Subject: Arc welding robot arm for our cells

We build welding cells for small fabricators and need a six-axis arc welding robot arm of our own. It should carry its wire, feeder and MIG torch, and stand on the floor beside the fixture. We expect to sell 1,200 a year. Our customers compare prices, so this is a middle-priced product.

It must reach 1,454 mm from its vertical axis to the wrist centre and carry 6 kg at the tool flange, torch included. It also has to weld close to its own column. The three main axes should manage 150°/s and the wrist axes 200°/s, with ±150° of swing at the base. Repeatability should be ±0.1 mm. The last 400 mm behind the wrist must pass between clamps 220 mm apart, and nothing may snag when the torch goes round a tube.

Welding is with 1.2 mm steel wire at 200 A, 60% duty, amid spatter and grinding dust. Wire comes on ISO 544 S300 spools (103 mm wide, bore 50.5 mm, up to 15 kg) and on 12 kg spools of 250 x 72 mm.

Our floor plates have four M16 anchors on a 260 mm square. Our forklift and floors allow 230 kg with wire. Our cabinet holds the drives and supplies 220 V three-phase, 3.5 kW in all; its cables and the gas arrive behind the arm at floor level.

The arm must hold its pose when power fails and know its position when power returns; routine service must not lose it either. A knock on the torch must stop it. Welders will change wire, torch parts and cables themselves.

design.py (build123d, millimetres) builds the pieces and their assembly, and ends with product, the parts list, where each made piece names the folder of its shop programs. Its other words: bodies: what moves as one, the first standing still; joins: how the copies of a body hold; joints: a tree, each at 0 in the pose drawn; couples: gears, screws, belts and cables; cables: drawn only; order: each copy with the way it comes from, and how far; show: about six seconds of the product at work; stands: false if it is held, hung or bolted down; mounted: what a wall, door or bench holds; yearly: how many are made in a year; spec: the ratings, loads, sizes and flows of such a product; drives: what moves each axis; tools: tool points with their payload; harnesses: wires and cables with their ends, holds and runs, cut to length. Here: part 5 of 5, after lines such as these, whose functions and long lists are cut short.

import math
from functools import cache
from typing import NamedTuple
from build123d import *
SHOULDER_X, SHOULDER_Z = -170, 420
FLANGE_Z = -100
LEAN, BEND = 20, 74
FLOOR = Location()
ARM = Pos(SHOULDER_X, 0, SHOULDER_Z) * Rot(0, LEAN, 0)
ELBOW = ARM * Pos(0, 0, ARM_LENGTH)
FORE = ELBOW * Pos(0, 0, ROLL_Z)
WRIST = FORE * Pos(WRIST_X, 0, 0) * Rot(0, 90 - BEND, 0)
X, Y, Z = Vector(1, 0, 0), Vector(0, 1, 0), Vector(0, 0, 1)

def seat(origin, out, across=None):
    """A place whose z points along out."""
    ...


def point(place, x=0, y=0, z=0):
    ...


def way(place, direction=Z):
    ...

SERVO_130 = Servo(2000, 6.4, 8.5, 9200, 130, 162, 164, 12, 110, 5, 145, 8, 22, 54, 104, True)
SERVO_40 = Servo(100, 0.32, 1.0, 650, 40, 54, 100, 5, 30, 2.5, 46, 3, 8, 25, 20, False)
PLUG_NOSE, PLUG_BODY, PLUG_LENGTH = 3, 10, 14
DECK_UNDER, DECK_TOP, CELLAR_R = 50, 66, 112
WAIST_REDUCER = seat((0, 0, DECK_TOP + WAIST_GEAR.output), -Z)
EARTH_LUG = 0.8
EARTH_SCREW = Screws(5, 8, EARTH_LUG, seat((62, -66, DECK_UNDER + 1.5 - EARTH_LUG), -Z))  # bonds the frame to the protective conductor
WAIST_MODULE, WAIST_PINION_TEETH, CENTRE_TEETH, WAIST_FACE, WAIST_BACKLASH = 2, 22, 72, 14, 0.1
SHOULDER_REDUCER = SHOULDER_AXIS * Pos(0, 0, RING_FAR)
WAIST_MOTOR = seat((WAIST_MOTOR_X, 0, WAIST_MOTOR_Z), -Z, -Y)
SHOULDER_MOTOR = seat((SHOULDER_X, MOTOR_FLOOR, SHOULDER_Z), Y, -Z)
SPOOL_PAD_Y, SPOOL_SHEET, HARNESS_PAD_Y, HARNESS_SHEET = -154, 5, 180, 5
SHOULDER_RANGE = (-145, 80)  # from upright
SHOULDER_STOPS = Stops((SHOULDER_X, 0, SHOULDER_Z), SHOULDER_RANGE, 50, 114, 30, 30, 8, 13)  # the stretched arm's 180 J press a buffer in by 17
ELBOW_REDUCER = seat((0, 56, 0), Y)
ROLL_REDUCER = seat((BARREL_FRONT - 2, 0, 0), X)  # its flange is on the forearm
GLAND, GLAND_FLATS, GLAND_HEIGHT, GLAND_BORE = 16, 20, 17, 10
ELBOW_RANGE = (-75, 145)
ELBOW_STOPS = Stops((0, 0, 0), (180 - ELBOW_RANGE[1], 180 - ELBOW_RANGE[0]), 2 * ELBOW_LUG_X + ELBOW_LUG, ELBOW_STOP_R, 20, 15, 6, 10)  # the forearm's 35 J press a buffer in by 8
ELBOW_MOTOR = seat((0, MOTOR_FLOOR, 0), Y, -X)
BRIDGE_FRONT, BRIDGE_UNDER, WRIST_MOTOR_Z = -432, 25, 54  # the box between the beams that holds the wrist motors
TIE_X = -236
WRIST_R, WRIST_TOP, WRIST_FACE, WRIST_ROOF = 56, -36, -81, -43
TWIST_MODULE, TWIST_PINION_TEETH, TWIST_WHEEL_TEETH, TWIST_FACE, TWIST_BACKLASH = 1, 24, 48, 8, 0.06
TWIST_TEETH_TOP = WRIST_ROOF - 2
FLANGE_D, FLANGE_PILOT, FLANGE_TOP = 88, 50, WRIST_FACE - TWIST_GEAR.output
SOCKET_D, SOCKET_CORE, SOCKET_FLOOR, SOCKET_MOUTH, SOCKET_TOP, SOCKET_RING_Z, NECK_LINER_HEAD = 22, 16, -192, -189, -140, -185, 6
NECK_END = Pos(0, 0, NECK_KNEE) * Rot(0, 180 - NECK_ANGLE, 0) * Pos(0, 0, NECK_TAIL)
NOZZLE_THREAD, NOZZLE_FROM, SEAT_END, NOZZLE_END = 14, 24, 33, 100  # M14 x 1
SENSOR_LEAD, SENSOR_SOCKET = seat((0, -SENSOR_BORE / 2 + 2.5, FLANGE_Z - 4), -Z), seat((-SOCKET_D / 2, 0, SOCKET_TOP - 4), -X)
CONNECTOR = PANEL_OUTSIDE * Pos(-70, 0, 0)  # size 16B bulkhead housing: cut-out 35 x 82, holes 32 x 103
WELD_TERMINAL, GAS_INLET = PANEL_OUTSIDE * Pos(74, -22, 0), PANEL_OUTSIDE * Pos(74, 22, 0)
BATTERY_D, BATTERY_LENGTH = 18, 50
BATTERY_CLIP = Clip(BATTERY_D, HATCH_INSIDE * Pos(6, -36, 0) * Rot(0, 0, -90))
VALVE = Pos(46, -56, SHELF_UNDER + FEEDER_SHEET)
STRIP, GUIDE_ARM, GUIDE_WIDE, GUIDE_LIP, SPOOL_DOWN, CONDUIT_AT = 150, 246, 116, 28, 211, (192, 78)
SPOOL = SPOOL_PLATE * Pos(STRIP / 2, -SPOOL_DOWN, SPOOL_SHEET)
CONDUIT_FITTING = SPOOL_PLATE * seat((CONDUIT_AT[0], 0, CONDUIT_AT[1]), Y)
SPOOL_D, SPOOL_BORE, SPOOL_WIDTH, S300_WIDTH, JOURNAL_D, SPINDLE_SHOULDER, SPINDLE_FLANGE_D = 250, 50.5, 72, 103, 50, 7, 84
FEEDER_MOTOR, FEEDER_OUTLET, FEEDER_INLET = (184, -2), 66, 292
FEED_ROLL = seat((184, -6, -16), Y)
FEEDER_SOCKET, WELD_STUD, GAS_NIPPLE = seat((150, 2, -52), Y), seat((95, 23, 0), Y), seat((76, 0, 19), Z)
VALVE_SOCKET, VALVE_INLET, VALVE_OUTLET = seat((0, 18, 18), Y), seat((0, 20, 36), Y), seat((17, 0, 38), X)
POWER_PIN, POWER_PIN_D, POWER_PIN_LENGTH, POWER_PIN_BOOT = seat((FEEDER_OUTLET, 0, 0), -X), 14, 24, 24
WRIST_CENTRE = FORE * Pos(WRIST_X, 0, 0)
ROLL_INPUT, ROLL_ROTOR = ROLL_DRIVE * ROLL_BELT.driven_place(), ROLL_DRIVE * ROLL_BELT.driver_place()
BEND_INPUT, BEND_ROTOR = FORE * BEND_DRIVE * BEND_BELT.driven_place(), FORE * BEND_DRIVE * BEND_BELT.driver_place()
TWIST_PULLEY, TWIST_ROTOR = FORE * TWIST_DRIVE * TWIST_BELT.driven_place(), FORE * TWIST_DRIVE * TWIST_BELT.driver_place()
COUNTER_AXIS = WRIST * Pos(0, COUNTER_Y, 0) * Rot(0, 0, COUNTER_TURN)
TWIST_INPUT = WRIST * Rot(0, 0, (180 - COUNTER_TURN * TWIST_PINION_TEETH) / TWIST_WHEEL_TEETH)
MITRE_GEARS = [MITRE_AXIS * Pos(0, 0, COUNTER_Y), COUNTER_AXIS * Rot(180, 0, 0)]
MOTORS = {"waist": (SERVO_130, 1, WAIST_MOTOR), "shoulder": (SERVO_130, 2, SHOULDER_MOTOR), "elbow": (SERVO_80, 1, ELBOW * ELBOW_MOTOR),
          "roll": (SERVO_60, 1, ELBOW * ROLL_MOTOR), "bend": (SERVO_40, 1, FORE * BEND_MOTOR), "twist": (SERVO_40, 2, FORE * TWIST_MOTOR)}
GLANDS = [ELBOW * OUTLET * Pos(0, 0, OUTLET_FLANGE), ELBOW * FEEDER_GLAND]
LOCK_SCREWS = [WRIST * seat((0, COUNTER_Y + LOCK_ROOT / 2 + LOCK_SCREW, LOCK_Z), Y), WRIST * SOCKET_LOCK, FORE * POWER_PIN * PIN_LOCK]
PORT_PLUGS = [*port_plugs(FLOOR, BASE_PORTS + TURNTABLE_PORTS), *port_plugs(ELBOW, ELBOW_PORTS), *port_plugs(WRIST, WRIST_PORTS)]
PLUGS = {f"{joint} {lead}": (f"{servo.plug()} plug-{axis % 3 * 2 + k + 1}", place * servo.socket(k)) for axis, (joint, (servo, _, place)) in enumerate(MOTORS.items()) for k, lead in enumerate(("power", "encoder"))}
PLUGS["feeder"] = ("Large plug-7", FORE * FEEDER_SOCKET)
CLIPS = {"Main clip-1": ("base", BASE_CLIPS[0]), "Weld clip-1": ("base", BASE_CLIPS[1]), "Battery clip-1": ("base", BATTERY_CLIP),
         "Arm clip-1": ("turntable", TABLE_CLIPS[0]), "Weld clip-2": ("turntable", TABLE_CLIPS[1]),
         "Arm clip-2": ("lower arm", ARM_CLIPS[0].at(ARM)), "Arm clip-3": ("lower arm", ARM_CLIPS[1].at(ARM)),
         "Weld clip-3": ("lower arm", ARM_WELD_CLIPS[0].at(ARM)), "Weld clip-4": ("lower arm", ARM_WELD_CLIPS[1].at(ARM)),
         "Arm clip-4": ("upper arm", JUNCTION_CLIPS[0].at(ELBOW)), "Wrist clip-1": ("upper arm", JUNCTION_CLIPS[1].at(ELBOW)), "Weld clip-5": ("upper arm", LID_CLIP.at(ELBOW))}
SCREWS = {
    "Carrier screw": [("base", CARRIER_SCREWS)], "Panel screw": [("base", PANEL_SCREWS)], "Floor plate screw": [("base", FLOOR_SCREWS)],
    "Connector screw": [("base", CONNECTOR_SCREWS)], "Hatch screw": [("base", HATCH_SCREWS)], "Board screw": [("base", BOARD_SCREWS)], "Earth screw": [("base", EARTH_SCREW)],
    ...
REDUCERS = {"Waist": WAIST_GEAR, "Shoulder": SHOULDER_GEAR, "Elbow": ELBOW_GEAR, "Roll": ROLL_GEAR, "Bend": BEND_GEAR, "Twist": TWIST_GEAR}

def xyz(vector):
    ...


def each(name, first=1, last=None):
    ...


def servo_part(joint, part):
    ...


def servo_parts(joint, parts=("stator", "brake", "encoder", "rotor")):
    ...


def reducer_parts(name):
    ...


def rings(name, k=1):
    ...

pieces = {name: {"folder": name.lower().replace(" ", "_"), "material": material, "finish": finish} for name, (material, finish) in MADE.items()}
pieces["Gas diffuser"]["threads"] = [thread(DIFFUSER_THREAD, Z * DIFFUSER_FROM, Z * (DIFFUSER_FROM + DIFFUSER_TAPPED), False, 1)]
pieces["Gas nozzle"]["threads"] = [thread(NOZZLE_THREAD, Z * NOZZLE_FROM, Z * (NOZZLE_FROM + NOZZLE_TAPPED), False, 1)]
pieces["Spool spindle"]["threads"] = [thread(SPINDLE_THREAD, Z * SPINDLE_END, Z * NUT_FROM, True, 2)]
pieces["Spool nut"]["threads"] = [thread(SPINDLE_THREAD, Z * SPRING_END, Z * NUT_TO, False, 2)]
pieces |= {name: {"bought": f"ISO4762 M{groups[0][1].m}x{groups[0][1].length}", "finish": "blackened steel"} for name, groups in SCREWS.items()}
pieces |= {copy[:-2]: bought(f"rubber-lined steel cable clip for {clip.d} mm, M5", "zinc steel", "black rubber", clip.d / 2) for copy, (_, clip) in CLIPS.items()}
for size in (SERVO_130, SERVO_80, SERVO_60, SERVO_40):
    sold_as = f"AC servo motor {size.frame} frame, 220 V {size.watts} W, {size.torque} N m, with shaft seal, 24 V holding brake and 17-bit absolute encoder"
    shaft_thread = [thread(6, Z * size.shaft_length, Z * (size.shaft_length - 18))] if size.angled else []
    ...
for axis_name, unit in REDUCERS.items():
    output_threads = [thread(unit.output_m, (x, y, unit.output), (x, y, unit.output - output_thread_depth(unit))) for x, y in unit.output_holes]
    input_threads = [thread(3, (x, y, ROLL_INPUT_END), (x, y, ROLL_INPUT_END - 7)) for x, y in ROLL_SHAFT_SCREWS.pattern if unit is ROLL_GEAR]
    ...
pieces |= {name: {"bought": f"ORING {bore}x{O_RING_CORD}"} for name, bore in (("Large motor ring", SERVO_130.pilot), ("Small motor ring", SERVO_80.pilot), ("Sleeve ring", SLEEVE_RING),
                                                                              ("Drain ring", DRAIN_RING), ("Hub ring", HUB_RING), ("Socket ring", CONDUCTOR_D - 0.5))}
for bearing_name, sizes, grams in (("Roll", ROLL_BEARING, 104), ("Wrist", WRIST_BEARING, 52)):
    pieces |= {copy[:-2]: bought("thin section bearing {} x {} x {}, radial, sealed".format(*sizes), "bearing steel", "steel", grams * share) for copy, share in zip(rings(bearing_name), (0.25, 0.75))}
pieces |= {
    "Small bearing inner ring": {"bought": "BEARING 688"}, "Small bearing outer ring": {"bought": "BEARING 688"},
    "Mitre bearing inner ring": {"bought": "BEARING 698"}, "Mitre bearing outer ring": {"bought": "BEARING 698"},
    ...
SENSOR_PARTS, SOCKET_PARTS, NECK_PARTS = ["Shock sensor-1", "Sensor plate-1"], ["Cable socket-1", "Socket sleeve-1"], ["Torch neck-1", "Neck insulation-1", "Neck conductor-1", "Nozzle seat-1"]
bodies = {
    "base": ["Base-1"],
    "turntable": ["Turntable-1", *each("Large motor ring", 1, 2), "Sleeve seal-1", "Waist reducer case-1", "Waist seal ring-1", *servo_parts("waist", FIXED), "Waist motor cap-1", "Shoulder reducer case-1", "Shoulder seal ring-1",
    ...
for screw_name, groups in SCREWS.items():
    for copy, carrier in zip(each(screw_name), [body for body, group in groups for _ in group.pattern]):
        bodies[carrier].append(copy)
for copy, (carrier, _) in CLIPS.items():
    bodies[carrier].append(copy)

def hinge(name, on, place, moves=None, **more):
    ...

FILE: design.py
joints = [
    hinge("waist", "base", Pos(0, 0, DECK_TOP), "turntable", range=[-167, 167]),
    hinge("shoulder", "turntable", SHOULDER_REDUCER, "lower arm", range=[angle - LEAN for angle in SHOULDER_RANGE]),
    hinge("elbow", "lower arm", ELBOW * ELBOW_REDUCER, "upper arm", range=list(ELBOW_RANGE)),
    hinge("roll", "upper arm", FORE * ROLL_REDUCER, "forearm", range=[-190, 190]),
    hinge("bend", "forearm", WRIST_CENTRE * seat((0, 0, 0), Y), "wrist", range=[BEND - 130, BEND + 105]),
    hinge("twist", "wrist", WRIST * Pos(0, 0, FLANGE_TOP), "tool", range=[-210, 210]),
    hinge("waist input", "turntable", WAIST_REDUCER), hinge("waist rotor", "turntable", WAIST_MOTOR),
    hinge("shoulder rotor", "turntable", SHOULDER_MOTOR), hinge("elbow rotor", "upper arm", ELBOW * ELBOW_MOTOR),
    hinge("roll input", "upper arm", ROLL_INPUT), hinge("roll rotor", "upper arm", ROLL_ROTOR),
    hinge("bend input", "forearm", BEND_INPUT), hinge("bend rotor", "forearm", BEND_ROTOR),
    hinge("twist input", "wrist", TWIST_INPUT * Pos(0, 0, TWIST_TEETH_TOP)), hinge("pinion shaft", "wrist", COUNTER_AXIS * Pos(0, 0, WRIST_ROOF)),
    hinge("mitre shaft", "wrist", TWIST_PULLEY), hinge("twist rotor", "forearm", TWIST_ROTOR),
    hinge("feed", "upper arm", FORE * FEED_ROLL, "feed roll"), hinge("spool", "turntable", SPOOL, holds_by=["Drag washer-1", "Wire spool-1"])]
couples = [
    *[{"follows": follower, "drive": name.lower(), "ratio": sense * REDUCERS[name].ratio, "between": [f"{name} reducer input-1", f"{name} reducer {part}-1"], "unit": True}
      for name, follower, part, sense in (("Waist", "waist input", "case", 1), ("Shoulder", "shoulder rotor", "output", 1), ("Elbow", "elbow rotor", "case", -1),
                                          ("Roll", "roll input", "case", -1), ("Bend", "bend input", "output", 1), ("Twist", "twist input", "output", -1))],
    {"follows": "waist rotor", "drive": "waist input", "ratio": -CENTRE_TEETH / WAIST_PINION_TEETH, "between": ["Waist pinion-1", "Waist reducer input-1"]},
    {"follows": "roll rotor", "drive": "roll input", "between": ["Pulley 48-1", "Pulley 80-1"], "belt": "Roll belt-1"},
    {"follows": "bend rotor", "drive": "bend input", "between": ["Pulley 30-1", "Pulley 30-3"], "belt": "Bend belt-1"},
    {"follows": "pinion shaft", "drive": "twist input", "ratio": -TWIST_WHEEL_TEETH / TWIST_PINION_TEETH, "between": ["Pinion shaft-1", "Twist wheel-1"]},
    {"follows": "mitre shaft", "drive": "pinion shaft", "ratio": 1, "between": ["Mitre gear-1", "Mitre gear-2"]},
    {"follows": "twist rotor", "drive": "mitre shaft", "between": ["Pulley 30-2", "Pulley 30-4"], "belt": "Twist belt-1"}]
# Rated and peak N m at the joint are the lesser of what motor and reducer give; speeds in degrees a second.
# At these speeds the motors make 3000, 3600, 3400, 4200, 3000 and 5000 rpm; the 130 frames bear 4500 for short spells, the others 6000.
# The twist's mitres then run at 5.2 m/s, and its spur gears at 6.3.
drives = [{"joint": joint, "by": servo_parts(joint, ("stator", "rotor")), "rated": rated, "peak": peak, "speed": speed, "brake": True, **({"with": "bend"} if joint == "twist" else {})}
          for joint, rated, peak, speed in (("waist", 490, 1200, 169), ("shoulder", 620, 1850, 169), ("elbow", 230, 610, 169), ("roll", 36, 92, 300), ("bend", 17, 43, 222), ("twist", 12, 36, 500))]
drives.append({"joint": "feed", "by": ["Wire feeder-1", "Feed roll-1"], "rated": 2.5, "peak": 5, "speed": 1200})
joins = [[a, b, "press"] for a, b in (
    ("Sleeve seal-1", "Turntable-1"), ("Dowel-1", "Base-1"), ("Dowel-2", "Lower arm-1"), ("Dowel-3", "Lower arm-1"),
    *[(copy, "Elbow housing-1") for copy in each("Small dowel", 1, 2)], *[(copy, "Tool flange-1") for copy in each("Flange dowel", 1, 2)], ("Holder dowel-1", "Torch holder-1"),
    ("Roll bearing inner ring-1", "Roll shaft-1"), ("Wrist bearing inner ring-1", "Trunnion-1"),
    *[(copy, f"{name} shaft-1") for size, name in (("Mitre", "Mitre"), ("Small", "Pinion")) for copy in each(f"{size} bearing inner ring", 1, 2)],
    ("Twist seal-1", "Wrist body-1"), ("Twist wheel-1", "Twist reducer input-1"))]
joins += [[copy, housing, "glue"] for size, housing in (("Mitre", "Trunnion-1"), ("Small", "Bearing cartridge-1")) for copy in each(f"{size} bearing outer ring", 1, 2)]
joins += [["Torch neck-1", "Torch holder-1", "clamp"], ["Encoder battery-1", "Battery clip-1", "clamp"], ["Wrist liner-1", "Wrist body-1", "snap"]]


# ---------------------------------------------------------------- order of assembly
# Set screws, and screws in parts that turn with a motor, go in with thread locker. Bearings are warmed and pushed home by their inner rings.
# Each diamond pin is pressed in with its lands square to the line from the pilot's middle.
def put(copies, source=None, travel=40, **more):
    copies = [copies] if isinstance(copies, str) else copies
    return {"put": copies, **({"from": list(source), "travel": travel} if source else {}), **more}


def fasten(name, k=0, travel=None):
    counts = [len(group.pattern) for _, group in SCREWS[name]]
    group = SCREWS[name][k][1]
    return put(each(name, sum(counts[:k]) + 1, sum(counts[:k + 1])), way(group.place), travel or group.length + 2)


def clipped(*copies):
    return [step for copy in copies for step in (put(copy, way(CLIPS[copy][1].place), 60), fasten("Clip screw", list(CLIPS).index(copy)))]


def aside(name, source, travel, *steps):
    """A group that is built on the bench, and the step that fits it."""
    return [{"group": name, "steps": list(steps)}, put("@" + name, source, travel)]


def pulley_on(pulley, screw, place):
    return [put(pulley, way(place)), put(f"Pulley screw-{screw}", way(place, X), 8)]


def mitre_on(k):
    return [put(f"Mitre gear-{k}", -way(MITRE_GEARS[k - 1])), put(f"Mitre screw-{k}", way(MITRE_GEARS[k - 1], X), 6)]


def screwed_in(name, places, *numbers):
    return [put(f"{name}-{k}", way(places[k - 1]), 32) for k in numbers]


def plugged(*leads, window=None):
    return [put(copy, path=[xyz(way(place) * 30), xyz(window * 50)]) if window else put(copy, way(place), PLUG_NOSE + 2) for name, (copy, place) in PLUGS.items() if name.startswith(leads)]


def wrist_motor(joint, k, rotor):
    return [*aside(f"{joint} motor", way(rotor), 140, put(servo_parts(joint)), put(f"Motor plate-{k}", way(rotor)), fasten("Wrist motor screw", k - 1), *pulley_on(f"Pulley 30-{k}", k + 2, rotor)),
            put(f"{joint.title()} belt-1", in_place="wound"), fasten("Motor plate screw", k - 1), *plugged(joint, window=way(rotor))]


REAR, OVER, TIPWARD, ARCWARD = way(FORE, X), way(FORE), -way(WRIST), way(WRIST * NECK_END)
LATE_CLIPS = ("Main clip-1", "Weld clip-1", "Arm clip-2", "Arm clip-3", "Weld clip-3", "Weld clip-4", "Arm clip-4", "Wrist clip-1")  # closed round the laid bundles
order = [
    put("Base-1"), put(["Cable sleeve-1", "Dowel-1", "Drain ring-1"], Z, 120), put("Sleeve ring-1", Z, 120),
    *aside("waist", Z, 140, put("Turntable-1"), put("Sleeve seal-1", -Z, 70),
           *aside("waist reducer", -Z, 60, put(reducer_parts("Waist")), put("Waist seal ring-1", Z)), fasten("Waist case screw")),
    fasten("Carrier screw"),
    *aside("waist motor", Z, 190, put(servo_parts("waist")), put("Large motor ring-1", -Z, 60), put("Motor key-1", way(WAIST_MOTOR, X)), put("Waist pinion-1", -Z), put("Pinion washer-1", -Z), fasten("Pinion screw"),
           *plugged("waist")),
    fasten("Waist motor screw"),
    *aside("shoulder reducer", Y, 120, put(reducer_parts("Shoulder")[:2]), put("Shoulder seal ring-1", -Y)), fasten("Shoulder case screw"),
    *aside("shoulder motor", -Y, 130, put(servo_parts("shoulder")), put("Large motor ring-2", Y, 60), put("Motor key-2", way(SHOULDER_MOTOR, X)), put("Shoulder reducer input-1", Y), fasten("Draw screw", 0, 45)),
    fasten("Shoulder motor screw"), *screwed_in("Shoulder buffer", SHOULDER_STOPS.seats(), 1, 2),
    *aside("arm", Y, 100, put("Lower arm-1"), put([*each("Dowel", 2, 3), *each("Hub ring", 1, 2)], -Y)), fasten("Arm foot screw", travel=70),
    *aside("elbow", -Y, 120, put("Elbow housing-1"),
           *aside("elbow reducer", Y, 120, put(reducer_parts("Elbow")[:2]), put("Elbow seal ring-1", -Y)), fasten("Elbow case screw"),
           *aside("elbow motor", -Y, 120, put(servo_parts("elbow")), put("Small motor ring-1", Y, 60), put("Motor key-3", way(ELBOW * ELBOW_MOTOR, X)), put("Elbow reducer input-1", Y), fasten("Draw screw", 1, 55)),
           fasten("Elbow motor screw"),
           *aside("roll motor", -REAR, 180, put(servo_parts("roll")), put("Roll plate-1", REAR), fasten("Roll motor screw"), *pulley_on("Pulley 48-1", 1, ROLL_ROTOR)), fasten("Roll plate screw"),
           *screwed_in("Elbow buffer", [ELBOW * place for place in ELBOW_STOPS.seats()], 1, 2), put("Cable outlet-1", -Y), fasten("Outlet screw"), put("Cable gland-1", -Y), put("Cable gland-2", REAR)),
    fasten("Arm head screw"), put(each("Grease plug", 1, 2), Y), *screwed_in("Port plug", PORT_PLUGS, 1, 2, 3, 4),
    *aside("forearm", -REAR, 220, put("Forearm-1"),
           *aside("wrist", -REAR, 180, put("Wrist body-1"),
                  *aside("pinion cartridge", TIPWARD, 90, put("Pinion shaft-1"), put(rings("Small", 1), -TIPWARD), put("Bearing cartridge-1", -TIPWARD), put(rings("Small", 2), -TIPWARD), *mitre_on(2)),
                  *screwed_in("Lock screw", LOCK_SCREWS, 1), put(["Twist seal-1", "Twist ring-1"], TIPWARD, 50),
                  *aside("twist reducer", TIPWARD, 60, put(reducer_parts("Twist")), put("Twist wheel-1", -TIPWARD)), fasten("Twist case screw"),
                  put("Wrist liner-1", -TIPWARD, 150), *aside("flange", TIPWARD, 40, put("Tool flange-1"), put("Flange dowel-1", -TIPWARD), put("Flange dowel-2", TIPWARD)), fasten("Flange screw")),
           *aside("bend reducer", -Y, 60, put(reducer_parts("Bend")), *pulley_on("Pulley 30-3", 5, BEND_INPUT)), fasten("Bend case screw"), fasten("Bend output screw", travel=140),
           *aside("trunnion", Y, 60, put("Trunnion-1"), put(rings("Wrist"), -Y), *aside("mitre shaft", Y, 40, put("Mitre shaft-1"), put(rings("Mitre", 2), -Y)), put(rings("Mitre", 1), -Y), *mitre_on(1),
                  *pulley_on("Pulley 30-4", 6, TWIST_PULLEY)), fasten("Trunnion screw", travel=50), *screwed_in("Port plug", PORT_PLUGS, 5, 6, 7),
           put(reducer_parts("Roll"), REAR), fasten("Roll case screw"), put("Roll shaft-1", REAR), fasten("Roll shaft screw"), *pulley_on("Pulley 80-1", 2, ROLL_INPUT), put(rings("Roll"), REAR)),
    fasten("Bulkhead screw"), put("Roll belt-1", in_place="wound"),
    put(each("Small dowel", 1, 2), REAR), put("Belt cover-1", REAR), fasten("Belt cover screw"), put("Guide tube-1", REAR, 220), fasten("Guide screw"),
    *aside("feeder", -Y, 200, put("Feeder shelf-1"), put(["Wire feeder-1", "Feed roll-1"], OVER), fasten("Feeder screw"), put("Gas valve-1", OVER), fasten("Valve screw"),
           put("Feeder bracket-1", -OVER), fasten("Shelf screw")), fasten("Feeder bracket screw"),
    put(SENSOR_PARTS, TIPWARD), fasten("Mount screw", travel=65),
    *aside("torch holder", TIPWARD, 40, put("Torch holder-1"), put("Holder dowel-1", -TIPWARD), *aside("cable socket", -TIPWARD, 60, put(SOCKET_PARTS), put("Socket ring-1", TIPWARD)),
           *screwed_in("Lock screw", LOCK_SCREWS, 2)), fasten("Holder screw"), put("Power pin-1", -REAR, 26), *screwed_in("Lock screw", LOCK_SCREWS, 3),
    *aside("torch neck", TIPWARD, 80, put(NECK_PARTS), put("Gas diffuser-1", ARCWARD), put("Contact tip-1", ARCWARD), put("Neck liner-1", in_place="threaded"), put("Gas nozzle-1", ARCWARD, 90)), fasten("Neck screw"),
    *wrist_motor("bend", 1, BEND_ROTOR), *wrist_motor("twist", 2, TWIST_ROTOR), *plugged("shoulder", "elbow", "roll", "feeder"),
    *aside("harness bracket", Y, 230, put("Harness bracket-1"), *clipped("Arm clip-1", "Weld clip-2")), fasten("Harness bracket screw"), fasten("Earth screw"), put("Connector gasket-1", X),
    *clipped(*LATE_CLIPS), put(["Arm grommet-1", "Wrist grommet-1"], Y),
    *aside("connector plate", X, 60, put("Connector plate-1"), put(["Base connector-1", "Connector insert-1"], X), fasten("Connector screw"), put(["Welding terminal-1", "Gas inlet-1"], X),
           put(["Terminal nut-1", "Inlet nut-1"], -X)), fasten("Panel screw"), put("Hatch gasket-1", X),
    *aside("battery hatch", X, 60, put("Battery hatch-1"), put(each("Standoff", 1, 4), -X), put("Battery board-1", -X), fasten("Board screw"),
           *aside("battery", -X, 40, put("Battery clip-1"), put("Encoder battery-1", Y)), fasten("Clip screw", list(CLIPS).index("Battery clip-1"))), fasten("Hatch screw"),
    put("Cover gasket-1", -Y), put("Left cover-1", -Y), fasten("Forearm cover screw"), put("Cover gasket-2", Y), put("Right cover-1", Y), fasten("Forearm cover screw", 1),
    put("Lid gasket-1", Y), put("Junction lid-1", Y), fasten("Lid screw"), *clipped("Weld clip-5"), put("Floor plate-1", -Z), fasten("Floor plate screw"),
    put("Waist motor cap-1", Z, 60), fasten("Cap screw", travel=70), put("Shoulder motor cover-1", -Y, 150), fasten("Motor cover screw"),
    *aside("spool holder", -Y, 60, put("Spool bracket-1"), put("Spool guard-1", -Y, 130), put("Spool spindle-1", -Y, 130), fasten("Spindle screw"),
           put("Conduit fitting-1", way(CONDUIT_FITTING)), put("Conduit nut-1", -way(CONDUIT_FITTING), 15)), fasten("Spool bracket screw"),
    *[put(copy, -Y, 140) for copy in ("Spool spacer-1", "Wire spool-1", "Drag washer-1", "Drag spring-1", "Spool nut-1")]]


# ---------------------------------------------------------------- wiring
# The controller's cabinet holds the fuses and feeds all but the arc through the base connector; its stop button cuts the servo drives and drops the brakes.
#   Protective earth by the connector's leading contact, which bonds its housing and plate, and on from a splice to the base's own screw and to each motor
#   220 V three-phase, one servo drive an axis, to each power socket: waist and shoulder 8.5 A (25 A peak, on the 40 A contacts), elbow 4.2 A, roll 1.6 A, bend and twist 1 A
#   24 V from the brake outputs, in the same sockets: 0.9 A on the 130 frames, 0.4 A on the others
#   5 V 0.1 A and an RS-485 pair from each drive's encoder input, in a cable whose screen is clamped at the connector and ends on the motor's plug; 3.6 V 0.1 mA from the battery board
#   24 V from the feeder's driver: motor 3.5 A, its pulse encoder 0.02 A, gas valve 0.2 A
#   24 V 0.01 A from the stop input through the shock sensor's closed contact, by way of the feeder and two cores of the torch cable
#   Welding current from the power source, by its own terminal: 200 A at 60% duty, which heats as 155 A; it returns through the work
POWER_WIRE = {130: ("AWG16 PTFE", "AWG22", 0.9), 80: ("AWG20 PTFE", "AWG26", 0.4), 60: ("AWG24 flex", "AWG26", 0.4), 40: ("AWG24 flex", "AWG26", 0.4)}
WELDING_CABLE, WELDING_AMPS, GAS_HOSE = "35 mm2 silicone flex black", 155, {"kind": "black PU hose", "d": 6}


def end(copy, by, place, **more):
    return {"on": copy, "by": by, "at": xyz(place.position), "out": xyz(way(place)), "row": xyz(way(place, X)), **more}


def held(place, along, **more):
    return {"at": xyz(place.position), "along": xyz(way(place, Vector(along).normalized())), **more}


def clip_holds(*kinds):
    return {copy: held(clip.eye(), Y, by=copy) for copy, (_, clip) in CLIPS.items() if copy.startswith(kinds)}


def sealed_end(lead, copy, amps, **more):
    plug, place = PLUGS[lead]
    return end(copy, "push-pull 9", place * Pos(0, 0, PLUG_LENGTH), drawn=plug, amps=amps, mm2=1.5, keyed=f"coded insert, label {lead}", **more)


def pair_ends(other, turn):
    return {name: {"by": housing, "body": "upper arm", "at": xyz(place.position), "out": xyz(way(place) * turn), "row": xyz(way(place, X)), "mates": f"{other}.{name}"}
            for name, (housing, place) in WRIST_PAIRS.items()}


def motor_ends(*joints, **more):
    return {f"{joint} {lead}": sealed_end(f"{joint} {lead}", servo_part(joint, "stator"), 15 if MOTORS[joint][0].angled else 3, **more) for joint in joints for lead in ("power", "encoder")}


def pins(name, first, last):
    return (f"{name}.{pin}" for pin in range(first, last + 1))


def motor_pins(joint):
    """Phases, earth and brake; signals and screen; battery."""
    return [*pins(f"{joint} power", 1, 6), *pins(f"{joint} encoder", 1, 7)]


def motor_wiring(joint, sources, sinks):
    """The wires and the encoder cable of one motor between two lists of pins."""
    size, axis = MOTORS[joint][0], f"J{list(MOTORS).index(joint) + 1}"
    phase_wire, brake_wire, brake_amps = POWER_WIRE[size.frame]
    power = [*[(f"{axis} {phase}", f"{phase_wire} black", size.amps) for phase in "UVW"], ("PE", f"{phase_wire} green-yellow", 0),
             *[(f"{axis} {net}", f"{brake_wire} flex black", brake_amps) for net in ("BRAKE+", "BRAKE-")]]
    signals = (("5V", "red", 0.1), ("0V", "black", 0.1), ("DATA+", "blue", 0), ("DATA-", "white", 0), ("SCREEN", "screen", 0))
    pairs = list(zip(sources, sinks))
    wires = [[net, a, b, wire, amps] for (net, wire, amps), (a, b) in zip([*power, *[(net, "AWG28 flex black", 0.0001) for net in ("BAT", "GND")]], pairs[:6] + pairs[11:])]
    cores = [[f"{axis} {net}", a.split(".")[1], b.split(".")[1], colour, amps] for (net, colour, amps), (a, b) in zip(signals, pairs[6:11])]
    return wires, {"kind": "2x2x0.14 screened robot cable", "d": 4, "from": sources[6].split(".")[0], "to": sinks[6].split(".")[0], "cores": cores}


def led(place, *spots):
    return [xyz(point(place, *spot)) for spot in spots]


def sleeved(*via):
    return {"via": list(via), "cover": "sleeve"}


def motor_leads(hold, joint, lengths, place, *spots):
    """The runs from a hold to a motor's power and encoder plugs."""
    return [sleeved(hold, length, *led(place, *spots), f"{joint} {plug}") for plug, length in zip(("power", "encoder"), lengths)]


# The wrist's leads, which wear first, are a harness of their own from two plug pairs in the junction box.
WRIST_PAIRS = {name: (housing, ELBOW * seat((-112, y, 193), X, Z)) for name, housing, y in (("wrist power", "Micro-Fit 2x6", 109), ("wrist signals", "Micro-Fit 2x7", 120.5))}
heavy_pins, medium_pins, signal_pins, screen_clamps, battery_pins = pins("base", 1, 6), pins("base", 7, 31), pins("base", 32, 67), pins("base", 68, 73), pins("battery", 1, 12)
pair_pins = {joint: [*pins("wrist power", 6 * k + 1, 6 * k + 6), *pins("wrist signals", 7 * k + 1, 7 * k + 7)] for k, joint in enumerate(("bend", "twist"))}
arm_wires, arm_cables, wrist_wires, wrist_cables = [], [], [], []
for joint, (size, _, _) in MOTORS.items():
    phases, brake = (heavy_pins, medium_pins) if size is SERVO_130 else (medium_pins, signal_pins if size is SERVO_40 else medium_pins)
    from_base = [next(group) for group in (*[phases] * 3, iter(["earth splice.1"]), brake, brake, *[signal_pins] * 4, screen_clamps, battery_pins, battery_pins)]
    for wires, sheathed, sources, sinks in ((arm_wires, arm_cables, from_base, pair_pins.get(joint, motor_pins(joint))), (wrist_wires, wrist_cables, pair_pins.get(joint), motor_pins(joint))):
        if sources:
            singles, cable = motor_wiring(joint, sources, sinks)
            wires += singles
            sheathed.append(cable)
arm_wires += [[net, next(medium_pins if amps > 1 else signal_pins), pin, f"{wire} flex black", amps] for net, pin, wire, amps in (
    ("FEED+", "feeder.1", "AWG18", 3.5), ("FEED-", "feeder.2", "AWG18", 3.5), ("PULSE 24V", "feeder.3", "AWG26", 0.02), ("PULSE 0V", "feeder.4", "AWG26", 0.02), ("PULSE", "feeder.5", "AWG26", 0),
    ("SHOCK+", "feeder.6", "AWG26", 0.01), ("SHOCK-", "feeder.7", "AWG26", 0.01), ("GAS+", "valve.1", "AWG24", 0.2), ("GAS-", "valve.2", "AWG24", 0.2))]
arm_wires += [["PE", pin, "earth splice.1", "AWG16 PTFE green-yellow", 0] for pin in ("base.PE", "earth.1")]
arm_ends = {"base": end("Base connector-1", "heavy-duty", CONNECTOR * seat((0, 0, -14), -Z), drawn="Connector insert-1", amps=10),
            "battery": {"board": "Battery board-1", "ref": "J2"}, "earth": end("Earth screw-1", "ring M5", seat(EARTH_SCREW.spots(EARTH_LUG)[0], -X, -Z)),
            "earth splice": held(Pos(135, -20, 31), (-1, 0.15, 0), by="splice"),
            **motor_ends("waist", "shoulder"), **motor_ends("elbow", "roll", fitted_in_place=True), "feeder": sealed_end("feeder", "Wire feeder-1", 15, fitted_in_place=True),
            "valve": end("Gas valve-1", "M8 3", FORE * VALVE * VALVE_SOCKET, fitted_in_place=True), **pair_ends("Wrist", -1)}

arm_harness = {
    "name": "Arm", "after": "Connector gasket-1", "ends": arm_ends, "wires": arm_wires, "cables": arm_cables,
    "holds": {**clip_holds("Main", "Arm"), "battery branch": held(Pos(185, -22, 44), (-1, -0.3, -0.6)),
              "table tie": held(Pos(-44, -10, 244), (0, -0.3, 1), tie="Harness bracket-1"), "junction": held(ELBOW * Pos(-108, 119, 128), (-0.75, 0, 0.66)),
              "feeder branch": held(ELBOW * Pos(60, 56, 160), (1, -0.2, 0.3)),
              **{f"gland {k}": held(place * Pos(0, 0, GLAND_HEIGHT - 5), Z, by=f"Cable gland-{k}") for k, place in enumerate(GLANDS, 1)}},
    "runs": [
        sleeved("base", 215, [240, -56, 104], [222, 0, 108], [214, 14, 70], "battery branch"), sleeved("battery", 260, [262, 20, 112], [232, 56, 100], [204, 30, 64], "battery branch"),  # service loops
        sleeved("battery branch", 54, "earth splice", 50, "Main clip-1"), ["Main clip-1", 105, [36, -42, 30], "earth"],
        sleeved("Main clip-1", 343, [30, -14, 34], [-2, -15, 70], [-4, -15, 175], "table tie"),
        *motor_leads("table tie", "waist", (250, 240), FLOOR, (-24, -34, 276), (14, -66, 256), (58, -76, 222)),
        *motor_leads("table tie", "shoulder", (276, 280), FLOOR, (-80, -8, 276), (-150, 0, 288), (SHOULDER_X, 2, 325), (SHOULDER_X, -30, 345)),
        sleeved("Main clip-1", 474, [26, -4, 30], [-12, 6, 70], [-12, 6, 180], [-14, 36, 230], [-12, 110, 236], "Arm clip-1"),
        sleeved("Arm clip-1", 435, [-95, 166, 360], *led(ARM, (14, 162, 40), (0, 158, 130)), "Arm clip-2"),
        sleeved("Arm clip-2", 264, *led(ARM, (0, 160, 320)), "Arm clip-3"),
        sleeved("Arm clip-3", 325, *led(ARM, (-8, 138, 560)), *led(ELBOW, (-42, 132, 36)), "Arm clip-4"),
        ["Arm clip-4", 29, "junction"], *[["junction", 140, *led(ELBOW, (-158, y, 170)), name] for name, y in zip(WRIST_PAIRS, (110, 121))],
        sleeved("junction", 270, *led(ELBOW, (-146, 102, 152), (-138, 76, 144), (-112, 52, 126), (-76, 12, 98)), "gland 1"),
        sleeved("junction", 215, *led(ELBOW, (-140, 100, 168), (-112, 92, 172), (-80, 76, 144)), "gland 2"),
        *motor_leads("gland 1", "elbow", (150, 135), ELBOW, (-67, -70, 72), (-62, -54, 46), (-52, -42, 24)),
        *motor_leads("gland 1", "roll", (136, 132), ELBOW, (-84, -88, 102), (-128, -110, 122)),
        {"via": ["gland 2", 92, "feeder branch"], "cover": "conduit 7"}, sleeved("feeder branch", 112, *led(FORE, (122, 50, -38)), "feeder"),
        sleeved("feeder branch", 110, *led(FORE, (74, 36, -42)), "valve")]}

# Through waist and roll the motors' leads lie loose and greased in their sleeves; the thickest, of 4 mm, bears 500 degrees a metre.
wrist_harness = {
    "name": "Wrist", "after": "Connector gasket-1", "wires": wrist_wires, "cables": wrist_cables,
    "ends": {**motor_ends("bend", "twist"), **pair_ends("Arm", 1)},
    "holds": {**clip_holds("Wrist"), "forearm tie": held(FORE * Pos(TIE_X, 0, BRIDGE_UNDER - 5.5), X, tie="Forearm-1")},
    "runs": [*[[name, length, "Wrist clip-1"] for name, length in zip(WRIST_PAIRS, (45, 43))], sleeved("Wrist clip-1", 475, *led(FORE, (20, 110, -4), (48, 64, 6), (6, 16, 12), (-190, 6, 17)), "forearm tie"),
             *motor_leads("forearm tie", "bend", (158, 162), FORE, (-268, -24, 36), (-300, -46, 54)), *motor_leads("forearm tie", "twist", (122, 92), FORE, (-260, 22, 34))]}
battery_lead = {
    "name": "Battery", "after": "Encoder battery-1",
    "ends": {"cell": end("Encoder battery-1", "lead", BATTERY_CLIP.eye() * seat((0, -BATTERY_LENGTH / 2, 0), -Y)), "board": {"board": "Battery board-1", "ref": "J1"}},
    "runs": [{"via": ["cell", 75, [284, 40, 72], "board"], "cover": "twisted"}],
    "wires": [["CELL", "cell.1", "board.1", "AWG26 red", 0.001], ["GND", "cell.2", "board.2", "AWG26 black", 0.001]]}
welding_harness = {
    "name": "Welding", "after": "Connector gasket-1",
    "ends": {"terminal": end("Welding terminal-1", "screw", WELD_TERMINAL * seat((0, -4, -22), -Z)), "inlet": end("Gas inlet-1", "fitting", GAS_INLET * seat((0, 0, -18), -Z)),
             "feeder": end("Wire feeder-1", "screw", FORE * WELD_STUD), "valve": end("Gas valve-1", "fitting", FORE * VALVE * VALVE_INLET)},
    "holds": {**clip_holds("Weld"), "gas branch": held(FORE * Pos(40, 104, 52), (1, -0.7, -0.4))},
    "runs": [["terminal", 320, [240, 84, 84], [204, 52, 84], [170, 30, 36], "Weld clip-1"], ["inlet", 330, [236, 86, 118], [190, 56, 104], [166, 38, 44], "Weld clip-1"],
             sleeved("Weld clip-1", 500, [40, 12, 36], [12, 8, 75], [12, 8, 180], [10, 38, 240], [14, 110, 246], [16, 156, 266], "Weld clip-2"),
             sleeved("Weld clip-2", 490, [-70, 182, 376], *led(ARM, (34, 196, 60), (16, 200, 160)), "Weld clip-3"), sleeved("Weld clip-3", 158, *led(ARM, (15, 197, 320)), "Weld clip-4"),
             sleeved("Weld clip-4", 445, *led(ARM, (-6, 184, 520)), *led(ELBOW, (-52, 164, 40)), "Weld clip-5"),
             sleeved("Weld clip-5", 222, *led(FORE, (-88, 143, 10), (-30, 136, 58)), "gas branch"),
             ["gas branch", 116, "feeder"], ["gas branch", 196, *led(FORE, (68, 56, -6), (48, 4, -44)), "valve"]],
    "wires": [["WELD+", "terminal.1", "feeder.1", WELDING_CABLE, WELDING_AMPS]], "cables": [{**GAS_HOSE, "from": "inlet", "to": "valve"}]}
gas_loop = {
    "name": "Gas", "ends": {"valve": end("Gas valve-1", "fitting", FORE * VALVE * VALVE_OUTLET), "feeder": end("Wire feeder-1", "fitting", FORE * GAS_NIPPLE)},
    "runs": [["valve", 195, *led(FORE, (101, -52, -8), (109, -40, 35), (88, -14, 58)), "feeder"]], "cables": [{**GAS_HOSE, "from": "valve", "to": "feeder"}]}
# The torch cable is sold made up, with its two ends crimped on, and is threaded in from the wrist, power pin first. Its tube holds the wire's liner and carries the gas round it;
# the current is shared by three fine-stranded leads. Roll and twist together turn it by up to 400 degrees each way, so it is a wear part that two lock screws free.
SHOCK_NETS = ("SHOCK+", "SHOCK-")
torch_cable = {
    "name": "Torch", "after": "Connector gasket-1",
    "ends": {"feeder": end("Power pin-1", "mould", FORE * POWER_PIN * Pos(0, 0, POWER_PIN_BOOT)), "neck": end("Cable socket-1", "mould", WRIST * Pos(0, 0, SOCKET_TOP), after="Cable socket-1")},
    "runs": [sleeved("feeder", 832, *led(FORE, (-200, 0, -4), (-320, 0, 4), (-430, 0, 12), (-540, 0, 50), (-610, 0, 42)), *led(WRIST, (0, 0, -50)), "neck")],
    "wires": [*[["WELD+", f"feeder.{pin}", f"neck.{pin}", "16 mm2 PTFE flex black", WELDING_AMPS / 3] for pin in (1, 2, 3)],
              *[[net, f"feeder.{pin}", f"neck.{pin}", "AWG26 PTFE black", 0.01] for pin, net in enumerate(SHOCK_NETS, 4)]],
    "cables": [{"kind": "black gas hose with wire liner", "d": 6, "from": "feeder", "to": "neck"}]}
sensor_lead = {
    "name": "Sensor", "after": "Shock sensor-1",
    "ends": {"sensor": end("Shock sensor-1", "lead", WRIST * SENSOR_LEAD), "cable": end("Socket sleeve-1", "JST GH 2", WRIST * SENSOR_SOCKET)},
    "runs": [{"via": ["sensor", 90, *led(WRIST, (15, -4, -116), (2, 15, -118), (-15, 6, -126)), "cable"], "cover": "twisted"}],
    "wires": [[net, f"sensor.{pin}", f"cable.{pin}", "AWG28 PTFE white", 0.01] for pin, net in enumerate(SHOCK_NETS, 1)]}
harnesses = [arm_harness, wrist_harness, battery_lead, welding_harness, gas_loop, torch_cable, sensor_lead]

# The wire conduit is about 1650 long, as the arm draws its ends up to 1610 apart
CONDUIT_LOOP = [((352, -175, 720), (1, 1, 0.3)), ((573, 45, 684), (1, 0.7, -0.2)), ((762, 161, 658), (1, 0.7, 0.1)), ((846, 242, 724), (0.5, 0.8, 1)),
                ((829, 315, 875), (-0.6, 0.2, 1)), ((688, 265, 999), (-1, -0.8, 0.4)), ((515, 65, 1044), (-1, -1.1, 0.3))]
cables = [
    {"d": 24, "finish": "black rubber", "through": [["turntable", xyz(point(CONDUIT_FITTING, z=14)), xyz(way(CONDUIT_FITTING))],
                                                     *[[body, list(spot), list(heading)] for body, (spot, heading) in zip(["turntable"] * 2 + ["lower arm"] * 3 + ["upper arm"] * 2, CONDUIT_LOOP)],
                                                     ["upper arm", xyz(point(FORE, FEEDER_INLET)), xyz(-REAR)]]},  # wire conduit
    {"d": 1.2, "finish": "steel", "through": [["turntable", xyz(point(SPOOL, SPOOL_D / 2 - 1, 0, CONDUIT_AT[1] - SPOOL_SHEET)), xyz(way(CONDUIT_FITTING))],
                                              ["turntable", xyz(point(CONDUIT_FITTING, z=-14)), xyz(way(CONDUIT_FITTING))]]}]  # welding wire

SEAM = [(23, -27.5, -26, 27, 41, -50), (12, -22.5, -31.5, 15, 46, -25), (0, -20.5, -33, 0, 48, 0), (-12, -22.5, -31.5, -15, 46, 25), (-23, -27.5, -26, -27, 41, 50)]
show = [{"move": dict(zip(MOTORS, SEAM[0])), "seconds": 1},
        *[{"move": {**dict(zip(MOTORS, pose)), "feed": 400 * k, "spool": 49 * k}, "seconds": 0.6, "steady": True} for k, pose in enumerate(SEAM[1:], 1)],
        {"move": dict(zip(MOTORS, (145, -15, 10, 90, 70, -170))), "seconds": 1.6}, {"move": dict.fromkeys(MOTORS, 0), "seconds": 1.4}]

product = {
    "name": "Six-axis arc welding robot", "yearly": 1200,
    "pieces": pieces, "bodies": bodies, "joins": joins, "joints": joints, "couples": couples, "drives": drives,
    "tools": [{"on": "Tool flange-1", "at": xyz(point(WRIST, z=FLANGE_Z)), "payload_kg": 6}],
    "harnesses": harnesses, "cables": cables, "order": order, "show": show,
    "stands": False, "mounted": ["Base-1"],
    "spec": {"grams": 193000, "volts": 220, "watts": 3500,
             "flows": [{"of": "shielding gas", "bar": 0.2, "in": xyz(point(WRIST, 0, 3, SOCKET_TOP - 8)), "out": xyz(point(WRIST * NECK_END, 4, 0, NOZZLE_END - 3))}]}}
